To: design team
Subject: kick-off, child's prosthetic hand, left side

Our fitting volunteers need a body-powered prosthetic hand for children who have a palm and a working wrist, but no fingers. The wearer closes it by bending the wrist down. Straightening the wrist must let go.

We expect 40 hands a year, each scaled to its wearer. Design the base size for a palm 50 mm wide and 20 mm thick, a wrist 36 mm wide, and a forearm 46 mm wide at 65 mm behind the wrist. It must be cheap: families outgrow these and come back for the next size.

What it must do:
- Close fully within 40° of wrist bend. A child's wrist gives about 2 N m at most.
- Hook a 25 to 30 mm handle that carries 0.5 kg, hold a 40 mm ball, and clamp a card or key.
- Stand 5 N on the tips of the thumb and one finger at once, pressing them open.
- Weigh no more than 130 g, without forearm strap and fingertip grips.
- Measure no more than 230 mm from fingertips to rear edge, so that the elbow stays free.

It is worn at school and at play, from 0 to 35 °C, with splashes and knocks. Nothing sharp may face the skin. A parent must be able to reset the grip with a screwdriver, and a volunteer must be able to replace a broken finger.

The fitters add their own forearm strap, of 38 mm hook-and-loop tape, and their own fingertip grips. The hand must accept both.

We are a small university workshop with desktop printers, a laser cutter, a mill, a lathe and hand tools. Outside suppliers offer moulding, casting, machining, sheet work, powder printing, textiles and standard hardware.

**Design reasoning**

**What two newton metres can do**

The wrist is the only motor, so I start with its budget. If the closing lines leave the palm 21 mm above the wrist axis, their lever falls from 22 to about 18.5 mm as the wrist bends, so 2 N m gives up to 2,000 / 18.5 = 108 N in one finger's line. The thumb's line leaves at 18 mm, and its lever falls from 20 to 16.3 mm, so a blocked thumb can see about 120 N. That is my load for one digit.

The 5 N tip load is worst on a nearly straight finger, just off its stop. It acts 53 mm from the knuckle, and the line pulls 4.05 mm from the pin: 5 × 53 / 4.05 = 65 N per line, or 130 N on whatever anchors two lines. The middle of a 0.5 kg handle lies at most 35 mm from a pin in the closed hand, which needs 4.9 × 35 / 4.05 = 42 N of line in all, or 0.9 N m at the wrist.

**Five lines, and a stroke to share out**

A rigid linkage over the wrist would need rods and joints for every digit. Lines bend freely, so each digit gets its own.

A balance bar between the lines would let one finger close while its neighbour is blocked. But a bar as long as the 14 mm finger pitch would have to tilt 55° to absorb the 11.5 mm stroke, and four fingers need a second stage behind it. I leave it out and accept that one blocked digit holds up the others.

The lever averages 20.6 mm, so 32° of wrist draws 11.5 mm of line. The knuckle takes 6.5 mm for 90° and the middle joint 5 mm for 61°. A third joint turning 45° would take another 3.2 mm, and 14.7 / 20.6 is 41° of wrist, past the limit. So each digit has two joints, and the fingertip has a fixed bend of 37°.

Five elastic cords open the digits. Tied at about 2 N and running 4.5 mm above the pins, each gives 9 N mm at the knuckle. The digit's own weight needs about 2 N mm; the rest is for friction.

**A thumb that clamps from the side**

The thumb uses the same link and fingertip as the fingers. Its hinge runs along the forearm, with the front end raised 22°, so it swings under the palm and lands on the flank of the index finger. That clamps a card or key. A thumb set to meet the fingertips would pinch small things better, but would give up this side clamp. I choose the side grip, and the hand has no true opposition.

The thumb's line passes the palm in a lower tunnel, so the wrist draws it 11% less. This brings the thumb in just after the index finger has come down beside it.

**Printing for forty different children**

There are 12 plastic shapes and 31 plastic pieces in a hand. Moulds for 12 shapes can't pay at 40 a year, least of all when every hand is scaled. Powder printing would be tougher, but sends every hand to a supplier. I print in PLA filament in our own shop. It is stiff and cheap, and a new size needs no tooling; only the screw holes and the play in the joints must keep their size, and in much smaller hands also the strap slots and the spacing of the tension screws.

Layers are the weak direction, so the links print on their underside, with the layers along the finger. The pins print lying on a flat, so that their snap prongs bend along the layers. The palm prints rim down and the gauntlet already arched, both with support that is broken out. A gauntlet printed flat and bent warm would save support, but needs a former for every size.

**Room for palm, wrist and forearm**

The palm is a dome 65 mm wide with a cavity 55 mm wide and 24.4 mm high. Under 3 mm of foam that leaves 21.4 mm at the crown. The gauntlet's ears sit inside the palm's ears and leave 40 mm clear for the wrist; their inner edges are rounded by 1.4 mm. At 65 mm behind the wrist the gauntlet is about 51 mm wide inside. Its side slots, 47 and 48 mm long, take the fitters' 38 mm tape.

Two leaves of double-sided hook-and-loop, screwed under the rim, close beneath the wearer's palm and overlap by 36 mm.

**Hinges without metal**

Steel pins would need cutting to length for each scale. Printed pins scale with the hand and snap in. The digit pins are 4.8 mm round, in 5.2 mm running bores.

A finger pin is an arch over a free prong, so the link bears on the arch and the prong only retains it. With 120 N on a 5.2 mm tongue in a 6 mm slot, the bending moment is 120 × (6/4 − 5.2/8) = 102 N mm. Over a section modulus of 5.7 mm³ that is 18 MPa, well inside what solid PLA carries along its layers. The thumb pin's split core has only about 3.8 mm³ against the line's pull, which makes 27 MPa, still inside it.

The wrist pins are 8 mm round and pass through both ears into a snap cap. Two knuckle pins, one from each side, carry two fingers each.

**Lines, elastics and their setting**

The lines are 0.9 mm braided UHMWPE. Braided nylon stretches roughly ten times as much, by estimate, and would eat the stroke. From the gauntlet they cross the wrist in the open, pass under a bridge at the back of the palm, run in grooves over the dome, drop behind the knuckle bar, pass under both pins and are tied to a bar under the fingertip. The thumb's line instead turns in a raised guide beside the bridge and runs down a groove to the thumb's fork. The elastics share the grooves and run above the pins.

Each line ends on a 4.8 mm square pin that slides in its own channel. A bought stainless No. 4 screw draws it back. From the middle setting there are 5.3 mm to take up and 5.7 mm to let out, at 0.635 mm a turn. Knots alone would be lighter, but a parent can't reset them by half a millimetre.

The tensioner block slides into a dovetail on the gauntlet, whose closed front takes the pull: 130 N on about 30 mm² is 4 MPa.

**Putting it together, and mending it**

1. Set each finger's link, fingertip and pin together, place the four fingers in the palm and press in the knuckle pins. The thumb follows with its own pin.
2. Put the gauntlet's ears between the palm's, push the wrist pins outward and snap on the caps.
3. Load the tensioner, slide it in from behind and close the dovetail with its cap.
4. Tie the elastics, then the lines; set the screws until the fingers close together.
5. Fit foam and palm straps.

The knuckle pins' barbs sit in a pocket that is open below, so they can be released to change a finger.

**Check against the brief**

- Closing within 40°: met in the empty hand, at 32°.
- Letting go: to be tested. The elastics' margin has to cover friction in the line ways.
- 0.5 kg on a handle: to be tested. Holding it takes 0.9 N m of the wrist's 2 N m, before friction and the elastics' pull.
- 40 mm ball: to be tested. In the middle of the palm the fingers hold it without the thumb.
- Card or key: to be tested, against the index finger's flank.
- 5 N on two tips: missed just off the stops. Straight digits stand it on their stops, without the lines, but a load from outside also bends the wrist back, by 5 × (53 + 69) = 0.6 N m from the finger alone. In the closed hand it acts 37.5 mm from the finger's knuckle and 30 mm from the thumb's tip joint, so the lines need 46 and 37 N, and the wrist 46 × 18.5 + 37 × 16.3 = 1,450 N mm, or 1.5 N m. The elastics add at least 0.2 N m, and more as they stretch. Just off the stops, holding it takes 65 × (22 + 20) = 2.7 N m on top of those 0.6 N m, so there the digits give way at 3.0 N per tip at best: the knuckles go back to their stops while the tips curl. The model still lacks the leverage to hold 5 N there, and how to gain it has to be worked out. A line 5.6 mm from the knuckle pin would need 14 mm of stroke, or 39° of wrist, and holding would still take 5 × 53 / 5.6 × (22 + 20) = 2.0 N m before the elastics' pull and the load's own moment, so the digits would have to be shorter too. Pins and dovetail carry the load on paper; their strength is to be tested.
- Mass: met by estimate, about 105 g against 130 g.
- Length: met, 58 + 69 + 75 = 202 mm.
- Wearer's sizes and 38 mm strap: met. The cavity takes the 50 mm palm from 20 to 55 mm behind the knuckle axis and tapers beyond, so a longer palm needs a larger scale.
- Fingertip grips: the tips are plain and tapered; fit to be tested. Bare PLA is slippery, so smooth things need the grips.
- Skin: not met yet. The ears are rounded and the crowns padded, but the bare inner edges of palm and gauntlet are still drawn square and must be rounded before anyone wears the hand; comfort to be tested.
- Resetting and repair: met, with a screwdriver and snap pins. A new finger also needs its line and elastic tied again.
- 0 to 35 °C and splashes: met by PLA and stainless screws. PLA softens near 60 °C, so the hand mustn't be left in a hot car.
- Knocks: to be tested. The weak spot is the link's pin hole, with only about 1 mm of wall to the cord ways above and below it.
- Cost: not costed. Filament, printer hours, bought parts and fitting time have to be added up before release.

design.py (build123d, millimetres) builds the pieces and their assembly, and ends with product, the parts list, where each made piece names the folder of its shop programs. Its other words: bodies: what moves as one, the first standing still; joins: how the copies of a body hold; joints: a tree, each at 0 in the pose drawn; after: joints that move first; holds_by: the pair that keeps a setting, or hand, or load; lifted: off the floor for this move; stops: copies that meet at the end of a range; couples: gears, screws, belts and cables; cables: drawn only; order: each copy with the way it comes from, and how far; show: about six seconds of the product at work; in_place: wound, tied or threaded where it sits; yearly: how many are made in a year; spec: the ratings, loads, sizes and flows of such a product; drives: what moves each axis; tools: tool points with their payload. Part 1 of 2:

FILE: design.py
"""Left, at 100% size: a printed prosthesis that the wearer's wrist closes through five lines."""
import functools
import math
from bisect import bisect
from itertools import accumulate

from build123d import *


# Palm, gauntlet and their fittings: X across toward the little finger, Y from the knuckles up the arm, Z from the palm's rim.
# Links and fingertips: X along the digit from its pin, Y along the pin, Z toward the back of the digit.

# ---- Axes
AXIS_Z = 6  # knuckle and wrist axes above the rim
WRIST_Y = 69
FINGER_PITCH = 14
FINGER_X = [(k - 1.5) * FINGER_PITCH for k in range(4)]
LINK_L, DIGIT_W = 23, 10.4
TIP_DROOP = 10  # a fingertip on its stop, against its link
THUMB_AT = (-37.8, 35.6, 7.8)
THUMB_DROP, THUMB_ROLL, THUMB_SWEEP = 1.5, 22, 6.5
WRIST_STROKE = 32  # draws 11.5 mm of a finger's line (6.5 for its knuckle, 5 for its middle joint) and 10.2 of the thumb's (2.6 and 7.6)
KNUCKLE_RANGE, MIDDLE_RANGE = 90, 85
MIDDLE_FLEX, THUMB_FLEX = 61, 36.2  # closed, with the knuckles and the thumb's tip on their stops: the thumb's pad then presses on the flank of the index finger
REST_PITCH, REST_ROLL, REST_LIFT = 2.8, 1.9, 9.2

# ---- Hinges
GAP = 0.4  # between faces that move
LEAD = 0.3  # lead-in of bores and pins
END_PLAY = 0.1
PIN_D, PIN_FLAT = 4.8, 1.8  # printed lying on one flat, this far from the axis, which also keys it one way round
BORE_D, SEAT_D = 5.2, 5  # running bore in the link, push fit in the fork
SEAT_PLAY = (SEAT_D - PIN_D) / 2
HEAD_L, HEAD_W, FINGER_HEAD_W, HEAD_PLAY = 1.4, 6.2, 5.8, 0.2
HEAD_R, FINGER_HEAD_R, HEAD_POCKET_R = 0.5, 1.1, 0.4
HEAD_PROUD, END_SUNK = 0.4, 0.2  # a finger pin, against the flanks of its fork
FINGER_PIN_L = DIGIT_W + HEAD_PROUD - END_SUNK
# Knuckle and thumb pins: the split stands upright on the bed, so that no support is trapped in it, and off centre: link and
# fork bear on a solid core from end to end. The prong lies under the core's crown and only holds the pin in
PRONG_Y, PRONG_TOP, PRONG_L = (0.6, 1.9), 0.6, 9  # the core ends on the pin's axis, and the first two are measured from it
CROWN_SLOPE, CROWN_GAP = 40, 0.9  # the crown's underside rises from the axis, so far above the prong that their layers can't fuse
# Going in, the pin floats 0.1 in its seat, so the barb gives 0.4 and the prong's root is strained 1.1%, once
CATCH, BARB_L, BARB_LAND, BARB_PLAY = 0.5, 1, 0.4, 0.2
# The barb springs over a lip in the last hole. Pushed that way, the core seats on its crown and its flat after 0.2, short of this gap
LIP_GAP, LIP_L = 0.3, 1.2
LIP_Y = PRONG_Y[1] + LIP_GAP
BARB_ROOM, BARB_ROOM_DEPTH = 6, 0.2  # the oval pocket round a pin's end, and how far that end stands above its floor
# A finger pin is an arch that stands on its flat. Its prong runs free between the two legs, where the link's bore can't bear on it
LEG_SPAN, LEG_TOP, LEG_HAUNCH = 2.2, 0.6, 0.4  # the slot between the legs; its roof is measured from the pin's axis
FINGER_PRONG_Y, FINGER_PRONG_TOP = (-0.5, 0.6), 0
FINGER_LIP_Y, FINGER_LIP_TOP = FINGER_PRONG_Y[1] + BARB_PLAY, -0.6  # the lip stands in the last hole, where one leg is cut short
LEG_EASE = (0.6, 1)  # the seat's corners are eased, so that the fork bears on the legs' flanks and soles and doesn't pinch their tips
TONGUE_W = 5.2
SLOT_W = TONGUE_W + 2 * GAP

# ---- Proximal link
TONGUE_R, NOSE_R = 5.6, 6.1
HORN_H, HORN_L, HORN_FOOT, HORN_ROUND, HORN_EDGE = 9.3, 4.8, 8.4, 0.9, 0.5
HEEL_X = AXIS_Z + 0.2  # the heel of its rear shoulder stops the closed link under the palm's rim
LINK_BACK = [(HEEL_X, 7.2), (14, 6.4), (19.5, 6.9)]  # the hollow line of its back
SHOULDER_R, STOP_X = 6.7, 3.5  # lugs and fork swing inside this radius, and the fork stops this far behind its pin
STOP_PLAY = 2  # degrees left at the closed stop, for the layers' steps
LINK_ROUND, LINK_EDGE = 2, 0.8
TROUGH_Z, TROUGH_R = 6.5, 4  # runs out between the two front shoulders
PULLEY_R, CHANNEL_W, CHANNEL_Z = 3.6, 2, -1.2  # way of the closing line
KEEPER_X, KEEPER_T, KEEPER_R = (10, 15), 1.4, 5  # bar that keeps the line in its channel: flat between these, and round where the line turns, by 35 degrees at most
ELASTIC_Z, ELASTIC_BORE = 4.5, 1.9

# ---- Fingertip
TIP_TOP, FORK_R = 7.4, 5.5
TIP_BEND_X, TIP_BEND, TIP_RUN, TIP_R = 22, 37, 16.3, 5.1
TAPER_END, TIP_W = 38, 8.2  # it narrows from the fork to the tip
TIP_EDGE, BACK_EDGE = 1.4, 0.7
FORK_DEPTH, NOTCH_X, NOTCH_W = 7, 3.2, 3.8
POCKET_X, POCKET_W, POCKET_DEPTH = (9, 19), 5, 4.4
BAR_X, BAR_W, BAR_T = 15.4, 2.4, 2
LINE_POCKET_X, LINE_POCKET_DEPTH, LINE_BAR_X, LINE_BAR_W, LINE_BAR_T = (9, 18), 6.9, 14, 3.4, 2.1
LINE_SILL_Z = -0.6  # the line comes into its pocket over a round sill, so high that it draws the fork on to the long leg of its pin

# ---- Palm
DOME = [  # y, half width, height, fullness
    (0, 27.3, 16.6, 4.4), (4, 28.5, 19, 3.9), (10, 30.2, 23.2, 3.4), (18, 31.6, 27.6, 3.1),
    (28, 32.4, 30.1, 3), (40, 32.4, 29.9, 3), (50, 31.6, 29.2, 3), (60, 29.4, 28, 3.1)]
PALM_L = DOME[-1][0]
CAVITY_W, CAVITY_H, CAVITY_R, CAVITY_ARC = 55, 24.4, 42, 26
CAVITY_FRONT = [(10.5, 22, 14), (14, 24.2, 17.6), (20, 26.1, 21.8), (28, CAVITY_W / 2, CAVITY_H)]  # y, half width, height
EAR_R, EAR_X, EAR_T, EAR_EDGE, EAR_BLEND = 7, 24, 3.8, 0.6, 2
CAVITY_REAR = [CAVITY_FRONT[-1], (40, CAVITY_W / 2, CAVITY_H), (51, 26.6, CAVITY_H), (63, EAR_X - 0.3, CAVITY_H)]  # its walls run out into the ears
LUG_R, LUG_X, LUG_EDGE = 6, 27.7, 1.3
SLOT_BACK, KNUCKLE_BAR_W, KNUCKLE_BAR_Z = 7.6, 3, 12.6
KNUCKLE_CATCH_X, RELEASE_W = 1.5, 7  # the knuckle pins' barbs open in a pocket of the middle lug
KNUCKLE_PIN_L = LUG_X - KNUCKLE_CATCH_X + BARB_PLAY + BARB_L
GROOVE_Y = [7, 9, 12, 17, 25, 33, 41, 51.5]  # stations of the four cord grooves
GROOVE_W = [5.8, 5.6, 4.8, 4.2, 3.9, 3.8, 3.7, 3.6]
GROOVE_DEPTH = [5, 3.6, 2.9, 2.6, 2.5, 2.5, 2.5, 2.6]
BRIDGE_PITCH = 8
BRIDGE_X = [(k - 2) * BRIDGE_PITCH for k in range(5)]  # thumb first
GROOVE_X = [[-20.9, -20.4, -19.5, -18.4, -16.3, -14, -11.5, BRIDGE_X[1]], [-7, -6.8, -6.2, -5.6, -4.6, -3.4, -2, BRIDGE_X[2]],
            [7, 6.8, 6.5, 6.2, 6.1, 6.4, 7, BRIDGE_X[3]], [20.9, 20.4, 19.6, 18.5, 17.3, 16.7, 16.3, BRIDGE_X[4]]]
RIB_NOSE, RIB_NOSE_R = (13, 13), 4.6  # the round end of the rib between two grooves
SADDLE_X, SADDLE_RAMP, BAR_BULGE = (6.5, 20.5), [(7, 15.6), (9, 19.2), (12.4, 22.6)], (6.5, 4.8)
BRIDGE_Y, BRIDGE_TOP, BRIDGE_R, BRIDGE_HALF, BRIDGE_END_R, BRIDGE_BLEND = 51, 31.2, 100, 19.5, 4, 6
BRIDGE_FOOT = [(21.4, 24.4), (24, 21.4)]  # its ends run out into the dome
TUNNEL_D, TUNNEL_ROOF = 3, 1.7
MOUTH_L, MOUTH_SLOPE = 1.6, 25  # the tunnels' floors fall away at the rear, where the lines bend
# The thumb's line comes in lower than the fingers', and bears on its tunnel's roof: the wrist draws it 11% less, so that
# the thumb, with no slack, comes to the index finger just after that finger has come down beside it
THUMB_TUNNEL, THUMB_TUNNEL_D = [(-17.2, PALM_L - MOUTH_L, 23.5), (-16.2, 49.5, 26.1)], 2.2
GUIDE_X, GUIDE_Y, GUIDE_TOP, GUIDE_R = (-24.5, -14), (37.5, 51.5), 28.4, 2.6
GUIDE_WAY = [(-19.5, 45, 25.9), (-26.5, 41, 23.4)]  # the thumb line's tunnel
THUMB_WAY = [(-25.5, 41.3, 23.2), (-28.4, 40.2, 20), (-30.4, 39.2, 15.5)]  # and its groove
FORK_W, THUMB_ROOF_Z, FORK_ROOT, FORK_FOOT = 13.4, 16.6, 12, (-2.4, -11)
THUMB_PIN_L = FORK_W - 1  # its barb lies sunk in the rear cheek
FORK_BLEND, GUIDE_BLEND, ROOF_CORNER = 3, 3, 1.2
FIXING_D, FIXING_TOP_Y, FIXING_SIDE = 2.2, 29, [(27.7, 51, 20.2, 30), (31.8, 22, 3.7, 0)]  # x, y, z, angle

# ---- Wrist pin and cap
# The pin is a closed round from its head, through both ears, into the socket of its cap. Its one flat faces the elbow
WRIST_D, WRIST_FLAT, WRIST_BORE = 8, 3.2, 8.4
WRIST_SEAT = WRIST_D + 2 * SEAT_PLAY
WRIST_HEAD_W, WRIST_HEAD_R = 9.6, 1.5
# Its two prongs run free inside it, where neither ear nor cap can bear on them. Each is printed as a bridge from its root to its barb
WRIST_PRONG_Y, WRIST_PRONG_Z, WRIST_ROOT = (0.5, 1.7), (-1.6, 1.2), 1.6
WRIST_SIDE_GAP, BRIDGING_GAP = 0.4, 0.6
WRIST_BARB_L, WRIST_BARB_TOP, WRIST_MOUTH = 1, 2.6, 1.4  # going in, the barbs' tips close 1.2 of the mouth between them, and the roots are strained 1%
CAP_D, CAP_T, CAP_ROUND, CAP_ROOM = 15.4, 4.2, 2.4, 8.4
CAP_SOCKET, CAP_LIP_Y = 1.8, 2.4  # the cap sits so deep on the round, keyed by its flat, and the barbs catch two lips beyond it
CAP_SEAT_T = CAP_T - WRIST_BARB_L - BARB_PLAY
CAP_X = EAR_X + EAR_T + GAP

# ---- Gauntlet
SHELL = [(72, 24.2, 25.8), (82, 26, 26.3), (93, 28.1, 26.9), (106, 29.3, 27.6), (124, 29.9, 28.6), (145, 30, 29.8)]  # y, half width, top
SHELL_WALL, VAULT_TOP, VAULT_R, VAULT_ARC = 4.2, 22.5, 26, 38  # the inside
SHELL_SLOPE = 2.3  # the crown rises toward the elbow
ARCH_Y, ARCH_R, ARCH_PLAN_R, ARCH_EDGE = 78.4, 5, 7, 1
REAR_LOW, REAR_HIGH, REAR_R = (143.5, 6), (136, 31), 4
INNER_EAR_X, INNER_EAR_R, INNER_EAR_T, INNER_EAR_ROUND = EAR_X - GAP, 7.4, 3.6, 1.4  # 40 mm are clear for the wrist of a 50 mm palm
INNER_EAR_EDGE = 1.2  # lets the ear run out into the shell
SHELL_LOW = AXIS_Z - INNER_EAR_R
WRIST_PIN_X = INNER_EAR_X - INNER_EAR_T
STRAP_SLOTS, STRAP_SLOT_W = [(84.5, 131.5, 15.8, 35), (85.5, 133.5, 7.8, 10)], 2.8  # from, to, height, angle; for 38 mm (1 1/2 in) hook-and-loop
STRAP_SLOT_X, STRAP_SLOT_DEPTH = 26.5, 12
SEAT_Y, SEAT_Z = 94, 28.5
RAILS = [(3, 10.4, 2.5), (50, 12, 9)]  # distance behind the block's front, half width, flare
RAIL_H, RAIL_BLEND, RAIL_ROUND = 7, 11, 1.5
DOVETAIL_PLAY, DOVETAIL_LIP = 0.3, 0.8  # the groove's lips are blunt down to this depth
DOVETAIL_W, DOVETAIL_H, DOVETAIL_ANGLE, DOVETAIL_FROM, SLIDE_PLAY = 14, 3, 25, 5.5, 0.2

# ---- Tensioner
BLOCK_L, BLOCK_WALL, BLOCK_REAR, BLOCK_EDGE = 25, 1, 2.4, 1
BLOCK_WEB = 0.9  # the upright walls beside each channel, two beads thick
TENSION_PITCH, TENSION_W, TENSION_H, TENSION_L, TENSION_EDGE = 6, 4.8, 4.8, 21.5, 0.8
TENSION_X = [(k - 2) * TENSION_PITCH for k in range(5)]
TENSION_OUT, EYE_W, EYE_AT = 4.2, 1.8, 2.4
EYE_SINK = 0.8  # the line lies sunk, so that the pin can be drawn into the block
PILOT_D, PILOT_DEPTH = 2.4, 17.2
BLOCK_W = 5 * TENSION_PITCH + BLOCK_WEB
BLOCK_H = TENSION_H + 2 * SLIDE_PLAY + 2 * BLOCK_WALL
SCREW_D, SCREW_L, SCREW_HEAD_D, SCREW_HEAD_H, SCREW_PITCH, SCREW_HOLE = 2.8, 19, 5.2, 2.1, 0.635, 3.2  # No. 4-40 x 3/4 in
TAKE_UP = BLOCK_L - BLOCK_REAR + TENSION_OUT - TENSION_L  # until a pin meets the rear wall
LET_OUT = SCREW_L - BLOCK_REAR - TAKE_UP - 2 * SCREW_D  # until two diameters of thread are left in it
PLUG_L, PLUG_RIB = 18, (5, 5, 3)  # dovetail cap; its grip: width, length, height; a screwdriver leans 5 degrees over it to the middle screw
PLUG_ARM, PLUG_ARM_L, PLUG_SLIT, PLUG_BARB, PLUG_BARB_L = 1.4, 15, 1.2, 0.6, 4

# ---- Soft pieces
FOAM_T = 3
PALM_PAD_Y, ARM_PAD_Y = (31, 59), (79, 133.5)
# The palm strap is two leaves of double-sided hook-and-loop, cut from 51 mm tape, one screwed under each side of the rim.
# The flap closes over the other leaf, so that the strap opens and is drawn snug on the wearer's palm
STRAP_T, STRAP_Y = 2, (7, 53.5)
STRAP_EDGE = [(29.6, STRAP_Y[0]), (32.3, 16), (34.6, 39), (33.4, STRAP_Y[1])]  # two screw diameters beyond the holes' centres
STRAP_NOTCH = [(32.6, 20), (30.8, 26), (30.8, 37), (34.3, 39.5)]  # on the thumb side the edge gives way to the closed thumb
STRAP_END, FLAP_END, STRAP_CORNER = 15, -21, 2.5  # they overlap by 36 mm
FLAP_STEP_X, FLAP_STEP, FLAP_R = 21.5, 25, 2  # where the flap steps down over the other leaf, its angle and radius
STRAP_SCREWS = [(25.5, 11.5), (27.9, 18.2), (29.8, 42), (29.2, 49.1)]  # on each side, in the middle of the wall
RIM_SCREW_D, RIM_SCREW_L, RIM_PITCH, RIM_HEAD_D, RIM_HEAD_H, RIM_WASHER_D, RIM_WASHER_T = 2.2, 8, 1, 4.2, 2, 6.5, 0.6
STRAP_HOLE, RIM_PILOT_D, RIM_PILOT_DEPTH = 2.4, 1.8, 7.6
LINE_D, ELASTIC_D = 0.9, 1.5

CENTRED, LOW = Align.CENTER, Align.MIN
FLAT_PLAY = 2 * HEAD_PLAY


def sin(degrees):
    return math.sin(math.radians(degrees))


def cos(degrees):
    return math.cos(math.radians(degrees))


def tan(degrees):
    return math.tan(math.radians(degrees))


def across(y):
    """Sketch plane across the arm at y: x to the right, height up, facing the fingers."""
    return Plane.XZ.offset(-y)


def smooth(ys, values, y):
    """The value at y, on a curve through the given ones that doesn't overshoot them."""
    k = min(max(bisect(ys, y) - 1, 0), len(ys) - 2)
    step = ys[k + 1] - ys[k]
    t = (y - ys[k]) / step
    rates = [(values[i + 1] - values[i]) / (ys[i + 1] - ys[i]) for i in range(len(ys) - 1)]
    slopes = [rates[0], *(2 * p * q / (p + q) if p * q > 0 else 0 for p, q in zip(rates, rates[1:])), rates[-1]]
    return (1 + 2 * t) * (1 - t) ** 2 * values[k] + t * t * (3 - 2 * t) * values[k + 1] + step * t * (1 - t) * ((1 - t) * slopes[k] - t * slopes[k + 1])


def dome_row(y):
    """Half width, height and fullness of the dome at y."""
    ys, *columns = zip(*DOME)
    return [smooth(ys, column, y) for column in columns]


def dome_z(x, y):
    half, high, full = dome_row(y)
    return high * (1 - (abs(x) / half) ** full) ** (1 / full)


def dome_section(y):
    half, high, full = dome_row(y)
    fine = [Vector(half * math.copysign(abs(cos(k / 2)) ** (2 / full), cos(k / 2)), y, high * abs(sin(k / 2)) ** (2 / full) * (0 < k < 360)) for k in range(361)]
    run = [0, *accumulate((b - a).length for a, b in zip(fine, fine[1:]))]
    spots = [(bisect(run, s := run[-1] * k / 16) - 1, s) for k in range(1, 16)]
    points = [fine[0], *(fine[i] + (fine[i + 1] - fine[i]) * ((s - run[i]) / (run[i + 1] - run[i])) for i, s in spots), fine[-1]]
    arch = Edge.make_spline(points, [Vector(0, 0, way * run[-1] / 16) for way in (1, -1)], parameters=list(range(17)), scale=False)
    return Face(Wire([arch, Edge.make_line(points[-1], points[0])]))


def vault_section(y, half, top, radius, arc):
    """Room for hand or forearm: a round crown, on which the foam lies, and sides that come down upright."""
    x, z = radius * sin(arc), top - radius * (1 - cos(arc))
    knee, foot = (half, z - (half - x) * tan(arc)), min(AXIS_Z, z / 3)
    with BuildSketch(across(y), mode=Mode.PRIVATE) as section:
        with BuildLine():
            ThreePointArc((x, z), (0, top), (-x, z))
            Bezier((-x, z), (-knee[0], knee[1]), (-half, foot), (-half, -2))
            Line((-half, -2), (half, -2))
            Bezier((half, -2), (half, foot), knee, (x, z))
        make_face()
    return section.sketch.face()


def groove_floor(finger, k):
    return dome_z(GROOVE_X[finger][k], GROOVE_Y[k]) - GROOVE_DEPTH[k]


def groove_section(finger, y):
    x, width, depth = (smooth(GROOVE_Y, column, y) for column in (GROOVE_X[finger], GROOVE_W, GROOVE_DEPTH))
    r, z = width / 2, dome_z(x, y) - depth
    with BuildSketch(across(y), mode=Mode.PRIVATE) as section:
        with BuildLine():
            Bezier((x - r, z + 2.2), (x - r, z - 0.7), (x + r, z - 0.7), (x + r, z + 2.2))
            Polyline((x + r, z + 2.2), (x + r + 0.3, z + 9), (x - r - 0.3, z + 9), (x - r, z + 2.2))
        make_face()
    return section.sketch.face()


def bridge_z(x):
    return BRIDGE_TOP - BRIDGE_R + math.sqrt(BRIDGE_R ** 2 - x ** 2)


def tunnel_z(x):
    return bridge_z(x) - TUNNEL_ROOF - TUNNEL_D / 2


def rod(a, b, d, mode):
    """A round bar or bore from a to b."""
    way = Vector(b) - Vector(a)
    with Locations(Plane(origin=a, z_dir=way)):
        Cylinder(d / 2, way.length, align=(CENTRED, CENTRED, LOW), mode=mode)


def bore(plane, d, start, end):
    """A pin's bore along the plane's normal, with a lead-in at both mouths."""
    with BuildSketch(Plane(origin=plane.origin, x_dir=plane.z_dir, z_dir=plane.y_dir), mode=Mode.PRIVATE) as half:
        r = d / 2
        Polygon((start, 0), (end, 0), (end, r + LEAD), (end - LEAD, r), (start + LEAD, r), (start, r + LEAD), align=None)
    revolve(half.sketch, Axis(plane.origin, plane.z_dir), mode=Mode.SUBTRACT)


def barrel(radius, length):
    """The round of a row of lugs, along X."""
    with BuildPart(mode=Mode.PRIVATE) as lugs:
        Cylinder(radius, length, rotation=(0, 90, 0))
        fillet(lugs.edges().filter_by(GeomType.CIRCLE), LUG_EDGE)
    return lugs.part


def pin_shank(d, flat, start, end):
    """A round along X, with a flat underneath."""
    with BuildSketch(Plane.YZ.offset(start), mode=Mode.PRIVATE) as section:
        Circle(d / 2)
        with Locations((0, -flat)):
            Rectangle(d, d, align=(CENTRED, Align.MAX), mode=Mode.SUBTRACT)
    extrude(section.sketch, end - start)


def pin_head(d, flat, width, radius, play=0):
    """A head as thick as its shank, or with play the pocket for it."""
    with BuildSketch(Plane.YZ.offset(HEAD_L), mode=Mode.PRIVATE) as head:
        with Locations((0, -flat - play)):
            RectangleRounded(width + 2 * play, d / 2 + flat + 2 * play, radius, align=(CENTRED, LOW))
    extrude(head.sketch, -HEAD_L * (2 if play else 1))


def pin_seat(length, head_w):
    """What is cut away for a snap pin, in that pin's axes: pocket for its head, keyed hole, and room for its barb behind a lip."""
    catch, floor = length - BARB_L - BARB_PLAY, -PIN_FLAT - HEAD_PLAY
    with BuildPart(mode=Mode.PRIVATE) as seat:
        pin_head(PIN_D, PIN_FLAT, head_w, HEAD_POCKET_R, HEAD_PLAY)
        pin_shank(SEAT_D, PIN_FLAT + SEAT_PLAY, 0, length)
        with Locations((0, LIP_Y, floor)):  # the corner on the prong's side is cut out square, so that the prong hangs free
            Box(length, PRONG_Y[1], -floor, align=(LOW, Align.MAX, LOW))
        with Locations((catch, LIP_Y, 0)):
            Box(LIP_L, CATCH, SEAT_D, align=(Align.MAX, LOW, CENTRED), mode=Mode.SUBTRACT)
        with Locations((catch, 0, floor)):
            Box(BARB_L + 2 * BARB_PLAY, BARB_ROOM / 2, PRONG_TOP + HEAD_PLAY - floor, align=(LOW, LOW, LOW))
        with BuildSketch(Plane.YZ.offset(length - BARB_ROOM_DEPTH)):
            with Locations((LEAD, 0)):
                SlotOverall(BARB_ROOM, BORE_D)
        extrude(amount=HEAD_L)
    return seat.part


def finger_seat():
    """What is cut from a fingertip for its pin, in that pin's axes: pocket for the head, keyed hole with a lip, and pocket round the end."""
    r, floor = SEAT_D / 2, -PIN_FLAT - SEAT_PLAY
    with BuildPart(mode=Mode.PRIVATE) as seat:
        pin_head(PIN_D, PIN_FLAT, FINGER_HEAD_W, HEAD_POCKET_R, HEAD_PLAY)
        with BuildSketch(Plane.YZ):
            with BuildLine():
                flank = [(r, 0), (r, floor + LEG_EASE[1]), (r - LEG_EASE[0], floor)]
                Polyline(*flank, *[(-y, z) for y, z in flank[::-1]])
                CenterArc((0, 0), r, 0, 180)
            make_face()
        extrude(amount=FINGER_PIN_L)
        with Locations((FINGER_PIN_L - BARB_L - BARB_PLAY, FINGER_LIP_Y, FINGER_LIP_TOP)):
            Box(LIP_L, r, r, align=(Align.MAX, LOW, Align.MAX), mode=Mode.SUBTRACT)
        with BuildSketch(Plane.YZ.offset(FINGER_PIN_L - BARB_ROOM_DEPTH)):
            SlotOverall(BARB_ROOM, BORE_D)
        extrude(amount=HEAD_L)
    return seat.part


# Where the thumb's link lies in the palm, and where a fingertip lies on its link.
THUMB = Pos(THUMB_AT) * Rot(0, 0, -THUMB_SWEEP) * Rot(-THUMB_ROLL, 0, 0) * Rot(0, 0, 180) * Rot(0, THUMB_DROP, 0)
DIGITS = [THUMB, *[Pos(x, 0, AXIS_Z) * Rot(0, 0, -90) for x in FINGER_X]]
TIP_ON_LINK = Pos(LINK_L, 0, 0) * Rot(0, TIP_DROOP, 0)
# At a middle joint the line presses the link on to the pin from behind and below, a pull or the stop from the front, and a knock
# from the side both ways: the pin's round lies there, its flat on top, and its short leg toward the knuckle.
# In the palm the links press from below, and the prongs lie on top.
FINGER_PIN = Plane((0, DIGIT_W / 2 + HEAD_PROUD, 0), x_dir=(0, -1, 0), z_dir=(0, 0, -1)).location
THUMB_PIN = THUMB * Plane((0, FORK_W / 2, 0), x_dir=(0, -1, 0), z_dir=(-1, 0, 0)).location
KNUCKLE_PINS = [Plane((side * LUG_X, 0, AXIS_Z), x_dir=(-side, 0, 0), z_dir=(0, side, 0)).location for side in (-1, 1)]
WRIST_PINS = [Plane((side * WRIST_PIN_X, WRIST_Y, AXIS_Z), x_dir=(side, 0, 0), z_dir=(0, -1, 0)).location for side in (-1, 1)]
RIM_SCREWS = [(side * x, y) for side in (-1, 1) for x, y in STRAP_SCREWS]
SEAT = Pos(0, SEAT_Y, SEAT_Z) * Rot(SHELL_SLOPE, 0, 0)  # top of the dovetail rails, at the block's front


@functools.cache
def make_palm():
    thumb_side = Plane(THUMB * Plane.XZ.location)
    with BuildPart(mode=Mode.PRIVATE) as fork:  # the thumb's fork, with a flat roof and a sloping foot
        with BuildSketch(thumb_side):
            foot = (FORK_R * cos(-50), FORK_R * sin(-50))
            Polygon((0, 12), (-FORK_ROOT, 12), (-FORK_ROOT, FORK_FOOT[1]), FORK_FOOT, foot, (0, 0), align=None)
        extrude(amount=FORK_W / 2, both=True)
        split(bisect_by=Plane.XY, keep=Keep.TOP)
        split(bisect_by=Plane.XY.offset(THUMB_ROOF_Z), keep=Keep.BOTTOM)
        chamfer([e for e in fork.edges() if e.length > LUG_R and abs((THUMB.inverse() * Pos(e.center())).position.X) < LEAD and e.center().Y > THUMB_AT[1] + LUG_R], ROOF_CORNER)
    with BuildPart(mode=Mode.PRIVATE) as guide:  # turns the thumb's line, and holds its elastic
        with BuildSketch(Plane.XY.offset(GUIDE_TOP)):
            with Locations((sum(GUIDE_X) / 2, sum(GUIDE_Y) / 2)):
                RectangleRounded(GUIDE_X[1] - GUIDE_X[0], GUIDE_Y[1] - GUIDE_Y[0], 4)
        extrude(amount=-8)
        fillet(guide.edges().group_by(Axis.Z)[-1], GUIDE_R)
    with BuildPart(mode=Mode.PRIVATE) as bridge:
        with BuildSketch(across(BRIDGE_Y)) as outline:
            with BuildLine():
                edge = bridge_z(BRIDGE_HALF)
                ThreePointArc((-BRIDGE_HALF, edge), (0, BRIDGE_TOP), (BRIDGE_HALF, edge))
                end = [(BRIDGE_HALF, edge), *BRIDGE_FOOT]
                Polyline(*end, *[(-x, z) for x, z in end[::-1]])
            make_face()
            fillet(outline.vertices().group_by(Axis.Y)[-1], BRIDGE_END_R)
            fillet(outline.vertices().group_by(Axis.Y)[1], BRIDGE_BLEND)
        extrude(amount=BRIDGE_Y - PALM_L)
        chamfer([e for e in bridge.faces().filter_by(Axis.Y).edges() if e.center().Z > 22], 0.5)
    with BuildPart(mode=Mode.PRIVATE) as saddle:  # the hollow that joins two grooves round a rib's nose
        floor = SADDLE_RAMP[0][1]
        with BuildSketch(Plane.YZ.offset(SADDLE_X[0])):
            with BuildLine():
                ThreePointArc(*SADDLE_RAMP)
                Polyline(SADDLE_RAMP[-1], (SADDLE_RAMP[-1][0], 27), (KNUCKLE_BAR_W + 0.1, 27), (KNUCKLE_BAR_W + 0.1, floor), SADDLE_RAMP[0])
            make_face()
        extrude(amount=SADDLE_X[1] - SADDLE_X[0])
        with Locations((*RIB_NOSE, floor - 1)):
            Cone(RIB_NOSE_R + 1.4, RIB_NOSE_R - 0.8, 14, align=(CENTRED, CENTRED, LOW), mode=Mode.SUBTRACT)
        with BuildSketch(Plane.XY.offset(floor - 1)):
            with Locations((sum(SADDLE_X) / 2, 1)):
                Ellipse(*BAR_BULGE)
        extrude(amount=14, mode=Mode.SUBTRACT)
    with BuildPart(mode=Mode.PRIVATE) as ear:
        with BuildSketch(Plane.YZ.offset(EAR_X)):
            with BuildLine():
                top = AXIS_Z + EAR_R
                foot = (WRIST_Y + math.sqrt(EAR_R ** 2 - AXIS_Z ** 2), 0)
                Polyline((PALM_L, top + EAR_BLEND), (PALM_L - EAR_R, top + EAR_BLEND), (PALM_L - EAR_R, 0), foot)
                ThreePointArc(foot, (WRIST_Y + EAR_R, AXIS_Z), (WRIST_Y, top))
                Line((WRIST_Y, top), (PALM_L + EAR_BLEND, top))
                TangentArc((PALM_L + EAR_BLEND, top), (PALM_L, top + EAR_BLEND), tangent=(-1, 0))
            make_face()
        extrude(amount=EAR_T)
        chamfer(ear.faces().sort_by(Axis.X)[-1].edges(), EAR_EDGE)

    with BuildPart() as palm:
        loft([dome_section(PALM_L * k / 15) for k in range(16)])
        add(fork.part)
        fillet([e for e in palm.edges(Select.NEW) if 2 < e.center().Z < THUMB_ROOF_Z - 2], FORK_BLEND)
        add(guide.part)
        fillet(palm.edges(Select.NEW), GUIDE_BLEND)
        for finger in range(4):
            loft([groove_section(finger, GROOVE_Y[0] + (GROOVE_Y[-1] - GROOVE_Y[0]) * k / 20) for k in range(21)], mode=Mode.SUBTRACT)
        add([saddle.part, saddle.part.mirror(Plane.YZ)], mode=Mode.SUBTRACT)
        add(bridge.part)
        add(barrel(LUG_R - LEAD, FORK_W).moved(THUMB * Rot(0, 0, 90)))
        add(barrel(LUG_R, 2 * LUG_X).moved(Pos(0, 0, AXIS_Z)))  # the knuckle lugs, which the slots divide

        # wrist ears
        add([ear.part, ear.part.mirror(Plane.YZ)])
        for side in (-1, 1):
            bore(Plane.YZ.shift_origin((0, WRIST_Y, AXIS_Z)), WRIST_BORE, *sorted((side * EAR_X, side * (EAR_X + EAR_T))))

        # room for the wearer's palm: nothing stands into it
        for rows in (CAVITY_FRONT, CAVITY_REAR):
            loft([vault_section(*row, CAVITY_R, CAVITY_ARC) for row in rows], mode=Mode.SUBTRACT)

        # knuckle slots, and the openings through which the cords drop behind the knuckle bar
        with Locations([(x, SLOT_BACK, -1) for x in FINGER_X]):
            Box(SLOT_W, SLOT_BACK + LUG_R + 1, KNUCKLE_BAR_Z + 1, align=(CENTRED, Align.MAX, LOW), mode=Mode.SUBTRACT)
        with BuildSketch(Plane.XY.offset(KNUCKLE_BAR_Z - 1)):
            with Locations([(x, (KNUCKLE_BAR_W + SLOT_BACK) / 2) for x in FINGER_X]):
                RectangleRounded(SLOT_W, SLOT_BACK - KNUCKLE_BAR_W, 1.2)
        extrude(amount=12, mode=Mode.SUBTRACT)
        seat = pin_seat(KNUCKLE_PIN_L, HEAD_W)
        add([seat.moved(place) for place in KNUCKLE_PINS], mode=Mode.SUBTRACT)
        with Locations((0, 0, -1)):  # the barbs' pocket opens downward, to release them
            Box(2 * KNUCKLE_CATCH_X, RELEASE_W, 1 + AXIS_Z + BARB_ROOM / 2 + LEAD, align=(CENTRED, CENTRED, LOW), mode=Mode.SUBTRACT)

        # thumb slot, cord opening and pin seat
        with BuildSketch(thumb_side):
            roof = KNUCKLE_BAR_Z - AXIS_Z
            Polygon((8, roof), (-SLOT_BACK, roof), (-SLOT_BACK, -14), (8, -14), align=None)
        extrude(amount=SLOT_W / 2, both=True, mode=Mode.SUBTRACT)
        with BuildSketch(thumb_side):  # the foot is hollow between two webs, and the link's heel stops against its ceiling
            Polygon((8, -AXIS_Z), (-HEEL_X, -AXIS_Z), (-HEEL_X - GAP, -14), (8, -14), align=None)
        extrude(amount=DIGIT_W / 2 + GAP, both=True, mode=Mode.SUBTRACT)
        with Locations(THUMB * Pos(1.8 - SLOT_BACK, 0, 4)):
            Cylinder(1.9, 8, align=(CENTRED, CENTRED, LOW), mode=Mode.SUBTRACT)
        add(pin_seat(THUMB_PIN_L, HEAD_W).moved(THUMB_PIN), mode=Mode.SUBTRACT)

        # cord ways through the bridge and the guide
        for x in BRIDGE_X[1:]:
            rod((x, BRIDGE_Y - 1, tunnel_z(x)), (x, PALM_L + 1, tunnel_z(x)), TUNNEL_D, Mode.SUBTRACT)
            mouth = Vector(x, PALM_L - MOUTH_L, tunnel_z(x) - LEAD)
            rod(mouth, mouth + Vector(0, cos(MOUTH_SLOPE), -sin(MOUTH_SLOPE)) * 3, TUNNEL_D - 2 * LEAD, Mode.SUBTRACT)
        mouth, front = (Vector(p) for p in THUMB_TUNNEL)
        rod(front, mouth + (mouth - front) / 3, THUMB_TUNNEL_D, Mode.SUBTRACT)
        rod(mouth, mouth + Vector(sin(MOUTH_SLOPE / 2), 1, sin(MOUTH_SLOPE / 2)) * 3, THUMB_TUNNEL_D - END_PLAY, Mode.SUBTRACT)  # it flares toward the tensioner
        with BuildSketch(Plane.XY.offset(GUIDE_WAY[0][2] - 0.9)):
            start, end = Vector(BRIDGE_X[0], BRIDGE_Y - 1.8), Vector(GUIDE_WAY[0][:2])
            SlotCenterPoint((start + end) / 2, start, TUNNEL_D + 0.2)
        extrude(amount=5, mode=Mode.SUBTRACT)
        rod(*GUIDE_WAY, TUNNEL_D - 0.2, Mode.SUBTRACT)
        with BuildLine() as way:
            Spline(*THUMB_WAY)
        with BuildSketch(Plane(way.line ^ 0)):
            Circle(TUNNEL_D / 2 + 0.1)
        sweep(path=way.line, mode=Mode.SUBTRACT)

        # spare fixing holes
        rod((0, FIXING_TOP_Y, CAVITY_H - 3), (0, FIXING_TOP_Y, BRIDGE_TOP), FIXING_D, Mode.SUBTRACT)
        for x, y, z, rise in FIXING_SIDE:
            for side in (-1, 1):
                mouth, out = Vector(side * x, y, z), Vector(side * cos(rise), 0, sin(rise))
                rod(mouth - out * 10, mouth + out * 3, FIXING_D, Mode.SUBTRACT)

        # pilot holes of the strap's screws
        for x, y in RIM_SCREWS:
            rod((x, y, -1), (x, y, RIM_PILOT_DEPTH), RIM_PILOT_D, Mode.SUBTRACT)
    return palm.part


def dovetail(play, top):
    """Section of the dovetail under the seat's face; with a top, that of its groove, which is open up to there."""
    neck, low = DOVETAIL_W / 2 - play, play - DOVETAIL_H
    foot = neck - low * tan(DOVETAIL_ANGLE)
    lip = neck + DOVETAIL_LIP * tan(DOVETAIL_ANGLE)
    points = [(foot, low), *([(lip, -DOVETAIL_LIP), (lip, top)] if top else [(neck, 0)])]
    return [*points, *[(-x, z) for x, z in points[::-1]]]


def vault_top(y):
    return VAULT_TOP + (y - ARCH_Y) * tan(SHELL_SLOPE)


@functools.cache
def make_gauntlet():
    seat_front = Plane(SEAT * Plane.XZ.location)
    with BuildPart(mode=Mode.PRIVATE) as ear:  # its edge is rounded toward the wrist
        with BuildSketch(Plane.YZ.offset(INNER_EAR_X)):
            with Locations((WRIST_Y, AXIS_Z)):
                Circle(INNER_EAR_R)
                Rectangle(ARCH_Y - WRIST_Y + 1, 2 * INNER_EAR_R, align=(LOW, CENTRED))
        extrude(amount=-INNER_EAR_T)
        fillet(ear.faces().sort_by(Axis.X)[0].edges(), INNER_EAR_ROUND)
        chamfer(ear.faces().sort_by(Axis.X)[-1].edges(), INNER_EAR_EDGE)
    with BuildPart(mode=Mode.PRIVATE) as key:  # seat of a wrist pin, keyed by its head and its flat
        pin_head(WRIST_D, WRIST_FLAT, WRIST_HEAD_W, WRIST_HEAD_R, HEAD_PLAY)
        pin_shank(WRIST_SEAT, WRIST_FLAT + SEAT_PLAY, 0, INNER_EAR_T + GAP)

    with BuildPart() as gauntlet:
        for y, half, top in SHELL:
            with BuildSketch(across(y)):
                with Locations((0, AXIS_Z)):
                    Ellipse(top - AXIS_Z, half, rotation=-90)
        loft()
        split(bisect_by=Plane.XY.offset(SHELL_LOW), keep=Keep.TOP)

        # the rails that carry the tensioner
        for back, half, flare in RAILS:
            with BuildSketch(seat_front.offset(-back)) as rails:
                with BuildLine():
                    Line((-half, -SLIDE_PLAY), (half, -SLIDE_PLAY))
                    RadiusArc((half, -SLIDE_PLAY), (half + flare, -RAIL_H), -RAIL_BLEND)
                    Line((half + flare, -RAIL_H), (-half - flare, -RAIL_H))
                    RadiusArc((-half - flare, -RAIL_H), (-half, -SLIDE_PLAY), -RAIL_BLEND)
                make_face()
                fillet(rails.vertices().group_by(Axis.Y)[-1], RAIL_ROUND)
        loft()

        # room for the forearm
        rows = [(SHELL[0][0] - 1, *SHELL[0][1:]), *SHELL[1:]]
        loft([vault_section(y, half - SHELL_WALL, vault_top(y), VAULT_R, VAULT_ARC) for y, half, _ in rows], mode=Mode.SUBTRACT)

        # side outline: the arch that clears the wrist, and the leaning rear edge
        ear_top = AXIS_Z + INNER_EAR_R
        with BuildSketch(Plane.YZ) as side_view:
            with BuildLine():
                Polyline((ARCH_Y, ear_top + ARCH_R), (ARCH_Y, 35), (REAR_HIGH[0], 35), REAR_HIGH, REAR_LOW, (REAR_LOW[0], SHELL_LOW), (WRIST_Y, SHELL_LOW), (WRIST_Y, ear_top), (ARCH_Y - ARCH_R, ear_top))
                RadiusArc((ARCH_Y - ARCH_R, ear_top), (ARCH_Y, ear_top + ARCH_R), -ARCH_R)
            make_face()
            fillet(side_view.vertices().group_by(Axis.X)[-1], REAR_R)
        extrude(amount=40, both=True, mode=Mode.INTERSECT)
        arch = gauntlet.edges().filter_by(GeomType.BSPLINE).filter_by_position(Axis.Y, ARCH_Y - LEAD, ARCH_Y + LEAD)
        fillet(arch.sort_by(Axis.Z)[-1], ARCH_EDGE)
        with BuildSketch(Plane.XY):  # seen from above, the arch is round, and runs out into the ears
            with Locations((0, ARCH_Y - GAP)):
                RectangleRounded(2 * (WRIST_PIN_X + INNER_EAR_ROUND + LEAD), 4 * ARCH_PLAN_R, ARCH_PLAN_R, align=(CENTRED, Align.MAX))
        extrude(amount=40, both=True, mode=Mode.SUBTRACT)

        add([ear.part, ear.part.mirror(Plane.YZ)])
        add([key.part.moved(place) for place in WRIST_PINS], mode=Mode.SUBTRACT)
        for side in (-1, 1):
            # room for the palm's ears
            rod((side * INNER_EAR_X, WRIST_Y, AXIS_Z), (side * 35, WRIST_Y, AXIS_Z), 2 * (EAR_R + 2 * GAP), Mode.SUBTRACT)
            # strap slots
            for start, end, z, angle in STRAP_SLOTS:
                mouth = Plane(origin=(side * STRAP_SLOT_X, (start + end) / 2, z), x_dir=(0, 1, 0), z_dir=(side * cos(angle), 0, sin(angle)))
                with BuildSketch(mouth):
                    RectangleRounded(end - start, STRAP_SLOT_W, 1)
                extrude(amount=STRAP_SLOT_DEPTH, both=True, mode=Mode.SUBTRACT)

        # dovetail, whose closed front takes the lines' pull, and the notches that the cap's barbs snap into, open on top to release them
        with BuildSketch(seat_front.offset(-DOVETAIL_FROM)):
            Polygon(*dovetail(0, 1), align=None)
        extrude(amount=SEAT_Y - REAR_LOW[0], mode=Mode.SUBTRACT)
        with Locations(SEAT * Pos(0, BLOCK_L + SLIDE_PLAY, -DOVETAIL_H)):
            Box(2 * dovetail(-PLUG_BARB, 0)[0][0], PLUG_BARB_L + END_PLAY, DOVETAIL_H + 1, align=(CENTRED, LOW, LOW), mode=Mode.SUBTRACT)
    return gauntlet.part


@functools.cache
def make_proximal_link():
    crown = 2 * NOSE_R - TONGUE_R
    with BuildPart(mode=Mode.PRIVATE) as tongues:  # both tongues and the stop horn, as one plate with chamfered edges
        with BuildSketch(Plane.XZ) as outline:
            Circle(TONGUE_R)
            with Locations((LINK_L, NOSE_R - TONGUE_R)):
                Circle(NOSE_R)
            Polygon((0, -TONGUE_R), (LINK_L, -TONGUE_R), (LINK_L, crown), (LINK_L - STOP_X - 1, crown), (LINK_BACK[1][0], crown - 1), (HORN_FOOT, crown - 0.2),
                    (HORN_L, HORN_H), (0, HORN_H), align=None)
            fillet(outline.vertices().group_by(Axis.Y)[-1], HORN_ROUND)
        extrude(amount=TONGUE_W / 2, both=True)
        chamfer(tongues.faces().filter_by(Axis.Y).edges(), HORN_EDGE)
    with BuildPart() as link:
        # the thick middle
        with BuildSketch(Plane.XZ):
            with BuildLine():
                ThreePointArc(*LINK_BACK)
                Polyline(LINK_BACK[-1], (LINK_L - STOP_X, -TONGUE_R), (HEEL_X, -TONGUE_R), LINK_BACK[0])
            make_face()
        extrude(amount=DIGIT_W / 2, both=True)
        fillet(link.edges().filter_by(GeomType.CIRCLE), LINK_ROUND)
        chamfer(link.edges().filter_by(Axis.X).group_by(Axis.Z)[0], LINK_EDGE)
        rod((LINK_BACK[1][0], 0, TROUGH_Z + TROUGH_R), (LINK_L, 0, TROUGH_Z + TROUGH_R), 2 * TROUGH_R, Mode.SUBTRACT)
        with Locations((0, 0, 0), (LINK_L, 0, -0.4)):
            Cylinder(SHOULDER_R, DIGIT_W, rotation=(90, 0, 0), mode=Mode.SUBTRACT)
        with Locations(TIP_ON_LINK * Rot(0, MIDDLE_RANGE + STOP_PLAY, 0) * Pos(0, 0, -FORK_R)):  # the closed fingertip stops here
            Box(12, DIGIT_W, 8, align=(LOW, CENTRED, LOW), mode=Mode.SUBTRACT)

        add(tongues.part)
        for x in (0, LINK_L):
            bore(Plane.XZ.shift_origin((x, 0, 0)), BORE_D, -TONGUE_W / 2, TONGUE_W / 2)

        # the channel: round the rear tongue, where the elastic also lies as the digit bends, and under both pins
        with BuildSketch(Plane.XZ):
            Polygon((-8, 8), (-8, -8), (LINK_L + 8, -8), (LINK_L + 8, CHANNEL_Z), (0, CHANNEL_Z), (0, 8), align=None)
            with Locations((0, 0), (LINK_L, 0)):
                Circle(PULLEY_R, mode=Mode.SUBTRACT)
            with Locations((sum(KEEPER_X) / 2, KEEPER_T - TONGUE_R - KEEPER_R)):
                SlotCenterToCenter(KEEPER_X[1] - KEEPER_X[0], 2 * KEEPER_R, mode=Mode.SUBTRACT)
        extrude(amount=CHANNEL_W / 2, both=True, mode=Mode.SUBTRACT)
        # the elastic's tunnel above both pins
        rod((-8, 0, ELASTIC_Z), (LINK_L + 8, 0, ELASTIC_Z), ELASTIC_BORE, Mode.SUBTRACT)
    return link.part

@functools.cache
def make_fingertip():
    run, square = Vector(cos(TIP_BEND), -sin(TIP_BEND)), Vector(-sin(TIP_BEND), -cos(TIP_BEND))
    bend = Vector(TIP_BEND_X, TIP_TOP)
    nail = bend + run * TIP_RUN
    pad = nail + square * (2 * TIP_R)
    crook = pad - run * ((-FORK_R - pad.Y) / sin(TIP_BEND))
    with BuildPart() as tip:
        with BuildSketch(Plane.XZ):
            with BuildLine():
                Polyline(nail, bend, (-8, TIP_TOP), (-8, -FORK_R), crook, pad)
                ThreePointArc(pad, nail + (square + run) * TIP_R, nail)
            make_face()
        extrude(amount=DIGIT_W, both=True)
        with BuildSketch():
            with BuildLine():
                for side in (-1, 1):
                    ThreePointArc((-TAPER_END, side * TIP_W / 2), (0, side * DIGIT_W / 2), (TAPER_END, side * TIP_W / 2))
                    Line((side * TAPER_END, -TIP_W / 2), (side * TAPER_END, TIP_W / 2))
            make_face()
        extrude(amount=20, both=True, mode=Mode.INTERSECT)
        flanks = [face for face in tip.faces() if abs(face.normal_at().Y) > 0.9]
        chamfer([e for face in flanks for e in face.edges() if e.center().X > -7 and e.center().Z < TIP_TOP - 0.1], TIP_EDGE)
        with BuildSketch(Plane.YZ.offset(-9)):
            for side in (-1, 1):
                Polygon((side * (DIGIT_W / 2 - BACK_EDGE), TIP_TOP), (side * DIGIT_W / 2, TIP_TOP - 2.5 * BACK_EDGE), (side * DIGIT_W, TIP_TOP - 2.5 * BACK_EDGE), (side * DIGIT_W, TIP_TOP), align=None)
        extrude(amount=TIP_BEND_X + 12, mode=Mode.SUBTRACT)

        # the fork: round about its pin, with the stop corner on top
        with BuildSketch(Plane.XZ):
            Polygon((0, 10), (-10, 10), (-10, -10), (0, -10), align=None)
            Circle(FORK_R, mode=Mode.SUBTRACT)
            with Locations(Rot(0, 0, TIP_DROOP)):
                Rectangle(2 * STOP_X, 12, align=(CENTRED, LOW), mode=Mode.SUBTRACT)
        extrude(amount=DIGIT_W, both=True, mode=Mode.SUBTRACT)
        with BuildSketch(Plane.XZ):
            Circle(FORK_DEPTH)
            Polygon((-10, 10), (-10, -10), (FORK_DEPTH, -10), (FORK_DEPTH, 0), (NOTCH_X, 0), (NOTCH_X, 10), align=None)
        extrude(amount=SLOT_W / 2, both=True, mode=Mode.SUBTRACT)
        with BuildSketch():
            RectangleRounded(2 * (FORK_DEPTH - 0.4), NOTCH_W, 0.8)
        extrude(amount=10, mode=Mode.SUBTRACT)
        add(finger_seat().moved(FINGER_PIN), mode=Mode.SUBTRACT)

        # pockets with tie bars: on top for the elastic, underneath for the closing line
        for (start, end), face, depth, bar_x, bar_w, bar_t in ((POCKET_X, TIP_TOP, -POCKET_DEPTH, BAR_X, BAR_W, BAR_T),
                                                               (LINE_POCKET_X, -FORK_R, LINE_POCKET_DEPTH, LINE_BAR_X, LINE_BAR_W, LINE_BAR_T)):
            with BuildSketch(Plane.XY.offset(face)):
                with Locations(((start + end) / 2, 0)):
                    RectangleRounded(end - start, POCKET_W, 0.6)
            extrude(amount=depth, mode=Mode.SUBTRACT)
            with Locations((bar_x, 0, face + math.copysign(bar_t / 2, depth))):
                Box(bar_w, POCKET_W, bar_t)
        rod((0, 0, ELASTIC_Z + 0.6), (POCKET_X[0] + 1, 0, ELASTIC_Z + 0.6), ELASTIC_BORE, Mode.SUBTRACT)
        with BuildSketch(Plane.XZ):  # the line's window
            sill = (LINE_POCKET_X[0] - FORK_DEPTH) / 2
            with Locations((FORK_DEPTH + sill, LINE_SILL_Z - sill)):
                Rectangle(4 * sill, LINE_POCKET_DEPTH - FORK_R - LINE_SILL_Z + sill, align=(CENTRED, LOW))
                Circle(sill, mode=Mode.SUBTRACT)
        extrude(amount=CHANNEL_W / 2, both=True, mode=Mode.SUBTRACT)
    return tip.part


def snap_pin(length, head_w, head_r):
    """Along X from the face of its head, lying on its flat; the prong is on the +Y side, and springs toward the core."""
    root, barb = length - PRONG_L, length - BARB_L
    inner, back = PRONG_Y
    rise = LIP_Y + CATCH - PIN_D / 2
    with BuildPart(mode=Mode.PRIVATE) as room:  # the corner that the core leaves to the prong
        with BuildSketch(Plane.YZ.offset(root)):
            Polygon((0, 0), (0, -PIN_D), (PIN_D, -PIN_D), (PIN_D, PIN_D * tan(CROWN_SLOPE)), align=None)
        extrude(amount=PRONG_L)
    with BuildPart(mode=Mode.PRIVATE) as prong:
        pin_shank(PIN_D, PIN_FLAT, 0, barb)
        for x, out in ((barb, rise), (barb + BARB_LAND, rise), (length, rise - CATCH - END_PLAY)):  # the barb is the shank's own round, set out, with a ramp
            with BuildSketch(Plane.YZ.offset(x)):
                with Locations((out, 0)):
                    Circle(PIN_D / 2)
        loft(ruled=True)
        with BuildSketch(Plane.XY.offset(-PIN_FLAT)):
            Polygon((root, inner - LEAD), (root + LEAD, inner), (length, inner), (length, PIN_D), (barb, PIN_D), (barb, back), (root + LEAD, back), (root, back + LEAD), align=None)
        extrude(amount=PIN_FLAT + PRONG_TOP, mode=Mode.INTERSECT)
        add(room.part.moved(Pos(0, 0, -CROWN_GAP)), mode=Mode.INTERSECT)
    with BuildPart() as pin:
        pin_shank(PIN_D, PIN_FLAT, 0, length)
        chamfer(pin.faces().sort_by(Axis.X)[-1].edges(), LEAD)
        add(room.part, mode=Mode.SUBTRACT)
        add(prong.part)
        pin_head(PIN_D, PIN_FLAT, head_w, head_r)
    return pin.part


def make_finger_pin():
    """Along X from the face of its head, lying on its flat: an arch over the prong, whose barb stands out toward +Y behind the short leg."""
    length = FINGER_PIN_L
    root, barb = length - PRONG_L, length - BARB_L
    leg_end = HEAD_PROUD + (DIGIT_W + SLOT_W) / 2 - BARB_PLAY
    inner, back = FINGER_PRONG_Y
    crest = FINGER_LIP_Y + CATCH
    with BuildPart() as pin:
        pin_shank(PIN_D, PIN_FLAT, 0, length)
        chamfer(pin.faces().sort_by(Axis.X)[-1].edges().filter_by(GeomType.CIRCLE), LEAD)
        with BuildSketch(Plane.YZ.offset(root)) as slot:
            with Locations((0, LEG_TOP)):
                Rectangle(LEG_SPAN, PIN_D, align=(CENTRED, Align.MAX))
            chamfer(slot.vertices().group_by(Axis.Y)[-1], LEG_HAUNCH)
        extrude(amount=PRONG_L, mode=Mode.SUBTRACT)
        with BuildSketch(Plane.XZ.offset(LEG_SPAN / 2 - LEG_HAUNCH)):  # one leg ends before the lip, and leans out over it into the fork's cheek
            knee = FINGER_LIP_TOP + BARB_PLAY
            Polygon((leg_end, -PIN_D), (length, -PIN_D), (length, knee + (length - leg_end) * tan(CROWN_SLOPE)), (leg_end, knee), align=None)
        extrude(amount=-PIN_D, mode=Mode.SUBTRACT)
        with BuildSketch(Plane.XY.offset(-PIN_FLAT)):
            Polygon((root, inner - LEAD), (root + LEAD, inner), (length, inner), (length, FINGER_LIP_Y - END_PLAY), (barb + BARB_LAND, crest), (barb, crest), (barb, back),
                    (root + LEAD, back), (root, back + LEAD), align=None)
        extrude(amount=PIN_FLAT + FINGER_PRONG_TOP)
        pin_head(PIN_D, PIN_FLAT, FINGER_HEAD_W, FINGER_HEAD_R)
    return pin.part


def make_thumb_pin():
    return snap_pin(THUMB_PIN_L, HEAD_W, HEAD_R)


def make_knuckle_pin():
    return snap_pin(KNUCKLE_PIN_L, HEAD_W, HEAD_R)


def make_wrist_pin():
    """Along X from the face of its head, lying on its flat: a closed round through both ears and into the cap, out of which two barbs stand."""
    spigot, length = CAP_X - WRIST_PIN_X + CAP_SOCKET, CAP_X - WRIST_PIN_X + CAP_T
    neck, barb = spigot + BRIDGING_GAP, length - WRIST_BARB_L
    (inner, back), (low, top) = WRIST_PRONG_Y, WRIST_PRONG_Z
    throat, crest = CAP_LIP_Y - LIP_GAP, CAP_LIP_Y + CATCH
    with BuildPart(mode=Mode.PRIVATE) as prong:
        with BuildSketch(Plane.XY.offset(-WRIST_FLAT)):  # the barb stands on the bed
            Polygon((neck, inner), (length, WRIST_MOUTH / 2), (length, CAP_LIP_Y - END_PLAY), (barb + BARB_LAND, crest), (barb, crest), (barb, throat),
                    (neck + throat - back, throat), (neck, back), align=None)
        extrude(amount=WRIST_FLAT + WRIST_BARB_TOP)
        with BuildSketch(Plane.YZ.offset(neck)):
            corner = crest - back
            Polygon((0, -WRIST_FLAT), (back, -WRIST_FLAT), (crest, corner - WRIST_FLAT), (crest, WRIST_BARB_TOP - corner), (back, WRIST_BARB_TOP), (0, WRIST_BARB_TOP), align=None)
        extrude(amount=length - neck, mode=Mode.INTERSECT)
        with BuildSketch(Plane.XY.offset(low)):
            Polygon((WRIST_ROOT, inner - LEAD), (WRIST_ROOT + LEAD, inner), (neck, inner), (neck, back), (WRIST_ROOT + LEAD, back), (WRIST_ROOT, back + LEAD), align=None)
        extrude(amount=top - low)
    with BuildPart() as pin:
        pin_shank(WRIST_D, WRIST_FLAT, 0, spigot)
        chamfer(pin.faces().sort_by(Axis.X)[-1].edges().filter_by(GeomType.CIRCLE), LEAD)
        with BuildSketch(Plane.YZ.offset(WRIST_ROOT)) as hollow:
            with Locations((0, (low + top) / 2)):
                Rectangle(2 * (back + WRIST_SIDE_GAP), top - low + 2 * BRIDGING_GAP)
            chamfer(hollow.vertices(), WRIST_SIDE_GAP)
        extrude(amount=spigot, mode=Mode.SUBTRACT)
        add([prong.part, prong.part.mirror(Plane.XZ)])
        pin_head(WRIST_D, WRIST_FLAT, WRIST_HEAD_W, WRIST_HEAD_R)
    return pin.part


def make_wrist_cap():
    with BuildPart() as cap:
        Cylinder(CAP_D / 2, CAP_T, align=(CENTRED, CENTRED, LOW))
        fillet(cap.edges().filter_by(GeomType.CIRCLE).sort_by(Axis.Z)[-1], CAP_ROUND)
        with BuildSketch() as socket:
            Circle(WRIST_SEAT / 2)
            with Locations((0, -WRIST_FLAT - SEAT_PLAY)):
                Rectangle(WRIST_SEAT, WRIST_SEAT, align=(CENTRED, Align.MAX), mode=Mode.SUBTRACT)
        extrude(amount=CAP_SOCKET, mode=Mode.SUBTRACT)
        chamfer(cap.faces().sort_by(Axis.Z)[0].edges(), LEAD)
        with BuildSketch(Plane.XY.offset(CAP_SOCKET)):  # this slot leaves two lips, which bridge the socket and stop on the end of the pin's round
            add(socket.sketch)
            Rectangle(2 * CAP_LIP_Y, CAP_D, mode=Mode.INTERSECT)
        extrude(amount=CAP_T, mode=Mode.SUBTRACT)
        with Locations((0, 0, CAP_SEAT_T)):  # the round recess in which the barbs lie
            Cylinder(CAP_ROOM / 2, CAP_T, align=(CENTRED, CENTRED, LOW), mode=Mode.SUBTRACT)
    return cap.part


def make_tensioner_block():
    """Its origin is on the seat, under the middle of its open front."""
    room_w, room_h = TENSION_PITCH - BLOCK_WEB, BLOCK_H - 2 * BLOCK_WALL
    with BuildPart() as block:
        Box(BLOCK_W, BLOCK_L, BLOCK_H, align=(CENTRED, LOW, LOW))
        chamfer(block.edges().filter_by(Axis.Y).group_by(Axis.Z)[0], BLOCK_EDGE)
        fillet(block.edges().filter_by(Axis.Y).group_by(Axis.Z)[-1], BLOCK_EDGE)
        with BuildSketch(across(DOVETAIL_FROM + END_PLAY)):
            Polygon(*dovetail(DOVETAIL_PLAY, 0), align=None)
        extrude(amount=DOVETAIL_FROM + END_PLAY - BLOCK_L)
        chamfer(block.edges().filter_by(Axis.X).group_by(Axis.Z)[0].sort_by(Axis.Y)[0], 2 * LEAD)
        # five closed channels: their webs tie the roof to the floor, and keep each pin from turning with its screw
        with BuildSketch(Plane.XZ):
            with Locations([(x, BLOCK_H / 2) for x in TENSION_X]):
                w, h, c = room_w / 2, room_h / 2, TENSION_EDGE + 0.1
                Polygon((w, h - c), (w - c, h), (c - w, h), (-w, h - c), (-w, c - h), (c - w, -h), (w - c, -h), (w, c - h), align=None)
        extrude(amount=BLOCK_REAR - BLOCK_L, mode=Mode.SUBTRACT)
        for x in TENSION_X:
            rod((x, 0, BLOCK_H / 2), (x, BLOCK_L, BLOCK_H / 2), SCREW_HOLE, Mode.SUBTRACT)
    return block.part


def make_tensioner_pin():
    """Along Y from its eye end."""
    with BuildPart() as pin:
        Box(TENSION_W, TENSION_L, TENSION_H, align=(CENTRED, LOW, CENTRED))
        chamfer(pin.edges().filter_by(Axis.Y), TENSION_EDGE)
        chamfer(pin.faces().filter_by(Axis.Y).edges(), 0.4)
        with Locations((0, EYE_AT, 0)):
            Box(EYE_W, EYE_W, TENSION_H, mode=Mode.SUBTRACT)
        with Locations([(0, 0, side * TENSION_H / 2) for side in (-1, 1)]):
            Box(LINE_D + FLAT_PLAY, EYE_AT, 2 * EYE_SINK, align=(CENTRED, LOW, CENTRED), mode=Mode.SUBTRACT)
        rod((0, TENSION_L - PILOT_DEPTH, 0), (0, TENSION_L, 0), PILOT_D, Mode.SUBTRACT)
    return pin.part


def make_dovetail_cap():
    """Along Y from the end that meets the block; its top is flush with the rails."""
    neck, low = DOVETAIL_W / 2 - DOVETAIL_PLAY, DOVETAIL_PLAY - DOVETAIL_H
    with BuildPart() as plug:
        # barbs of the dovetail's full height, with a ramp toward the block
        for y, grown in ((0, 0), (PLUG_BARB_L - 1, DOVETAIL_PLAY + PLUG_BARB), (PLUG_BARB_L, DOVETAIL_PLAY + PLUG_BARB)):
            with BuildSketch(across(y)):
                Polygon(*[(x + math.copysign(grown, x), z) for x, z in dovetail(DOVETAIL_PLAY, 0)], align=None)
        loft(ruled=True)
        Box(2 * neck, PLUG_L, -low, align=(CENTRED, LOW, Align.MAX))
        with BuildSketch(across(PLUG_ARM_L)):
            Polygon(*dovetail(DOVETAIL_PLAY, 0), align=None)
        extrude(amount=PLUG_ARM_L - PLUG_L)
        # two slits free the arms, and the middle is cut back, so that the block bears right on the barbs
        with BuildSketch():
            with Locations([(side * (neck - PLUG_ARM - PLUG_SLIT / 2), 0) for side in (-1, 1)]):
                SlotOverall(2 * PLUG_ARM_L, PLUG_SLIT, rotation=90)
            Rectangle(2 * (neck - PLUG_ARM - PLUG_SLIT / 2), 2 * PLUG_SLIT)
        extrude(amount=low, mode=Mode.SUBTRACT)
        with Locations((0, PLUG_L, 0)):
            Box(*PLUG_RIB, align=(CENTRED, Align.MAX, LOW))
        fillet(plug.edges().group_by(Axis.Z)[-1], 1.6)
    return plug.part


def foam_pad(radius, arc, length):
    """A strip of foam curved to the vault: its crown on top at the origin, running along Y."""
    with BuildPart() as pad:
        with BuildSketch(Plane.XZ):
            with BuildLine():
                outer = CenterArc((0, -radius), radius, 90 - arc, 2 * arc)
                inner = CenterArc((0, -radius), radius - FOAM_T, 90 - arc, 2 * arc)
                Line(outer @ 0, inner @ 0)
                Line(outer @ 1, inner @ 1)
            make_face()
        extrude(amount=-length)
    return pad.part


def make_palm_pad():
    return foam_pad(CAVITY_R, CAVITY_ARC, PALM_PAD_Y[1] - PALM_PAD_Y[0])


def make_gauntlet_pad():
    return foam_pad(VAULT_R, VAULT_ARC, ARM_PAD_Y[1] - ARM_PAD_Y[0])
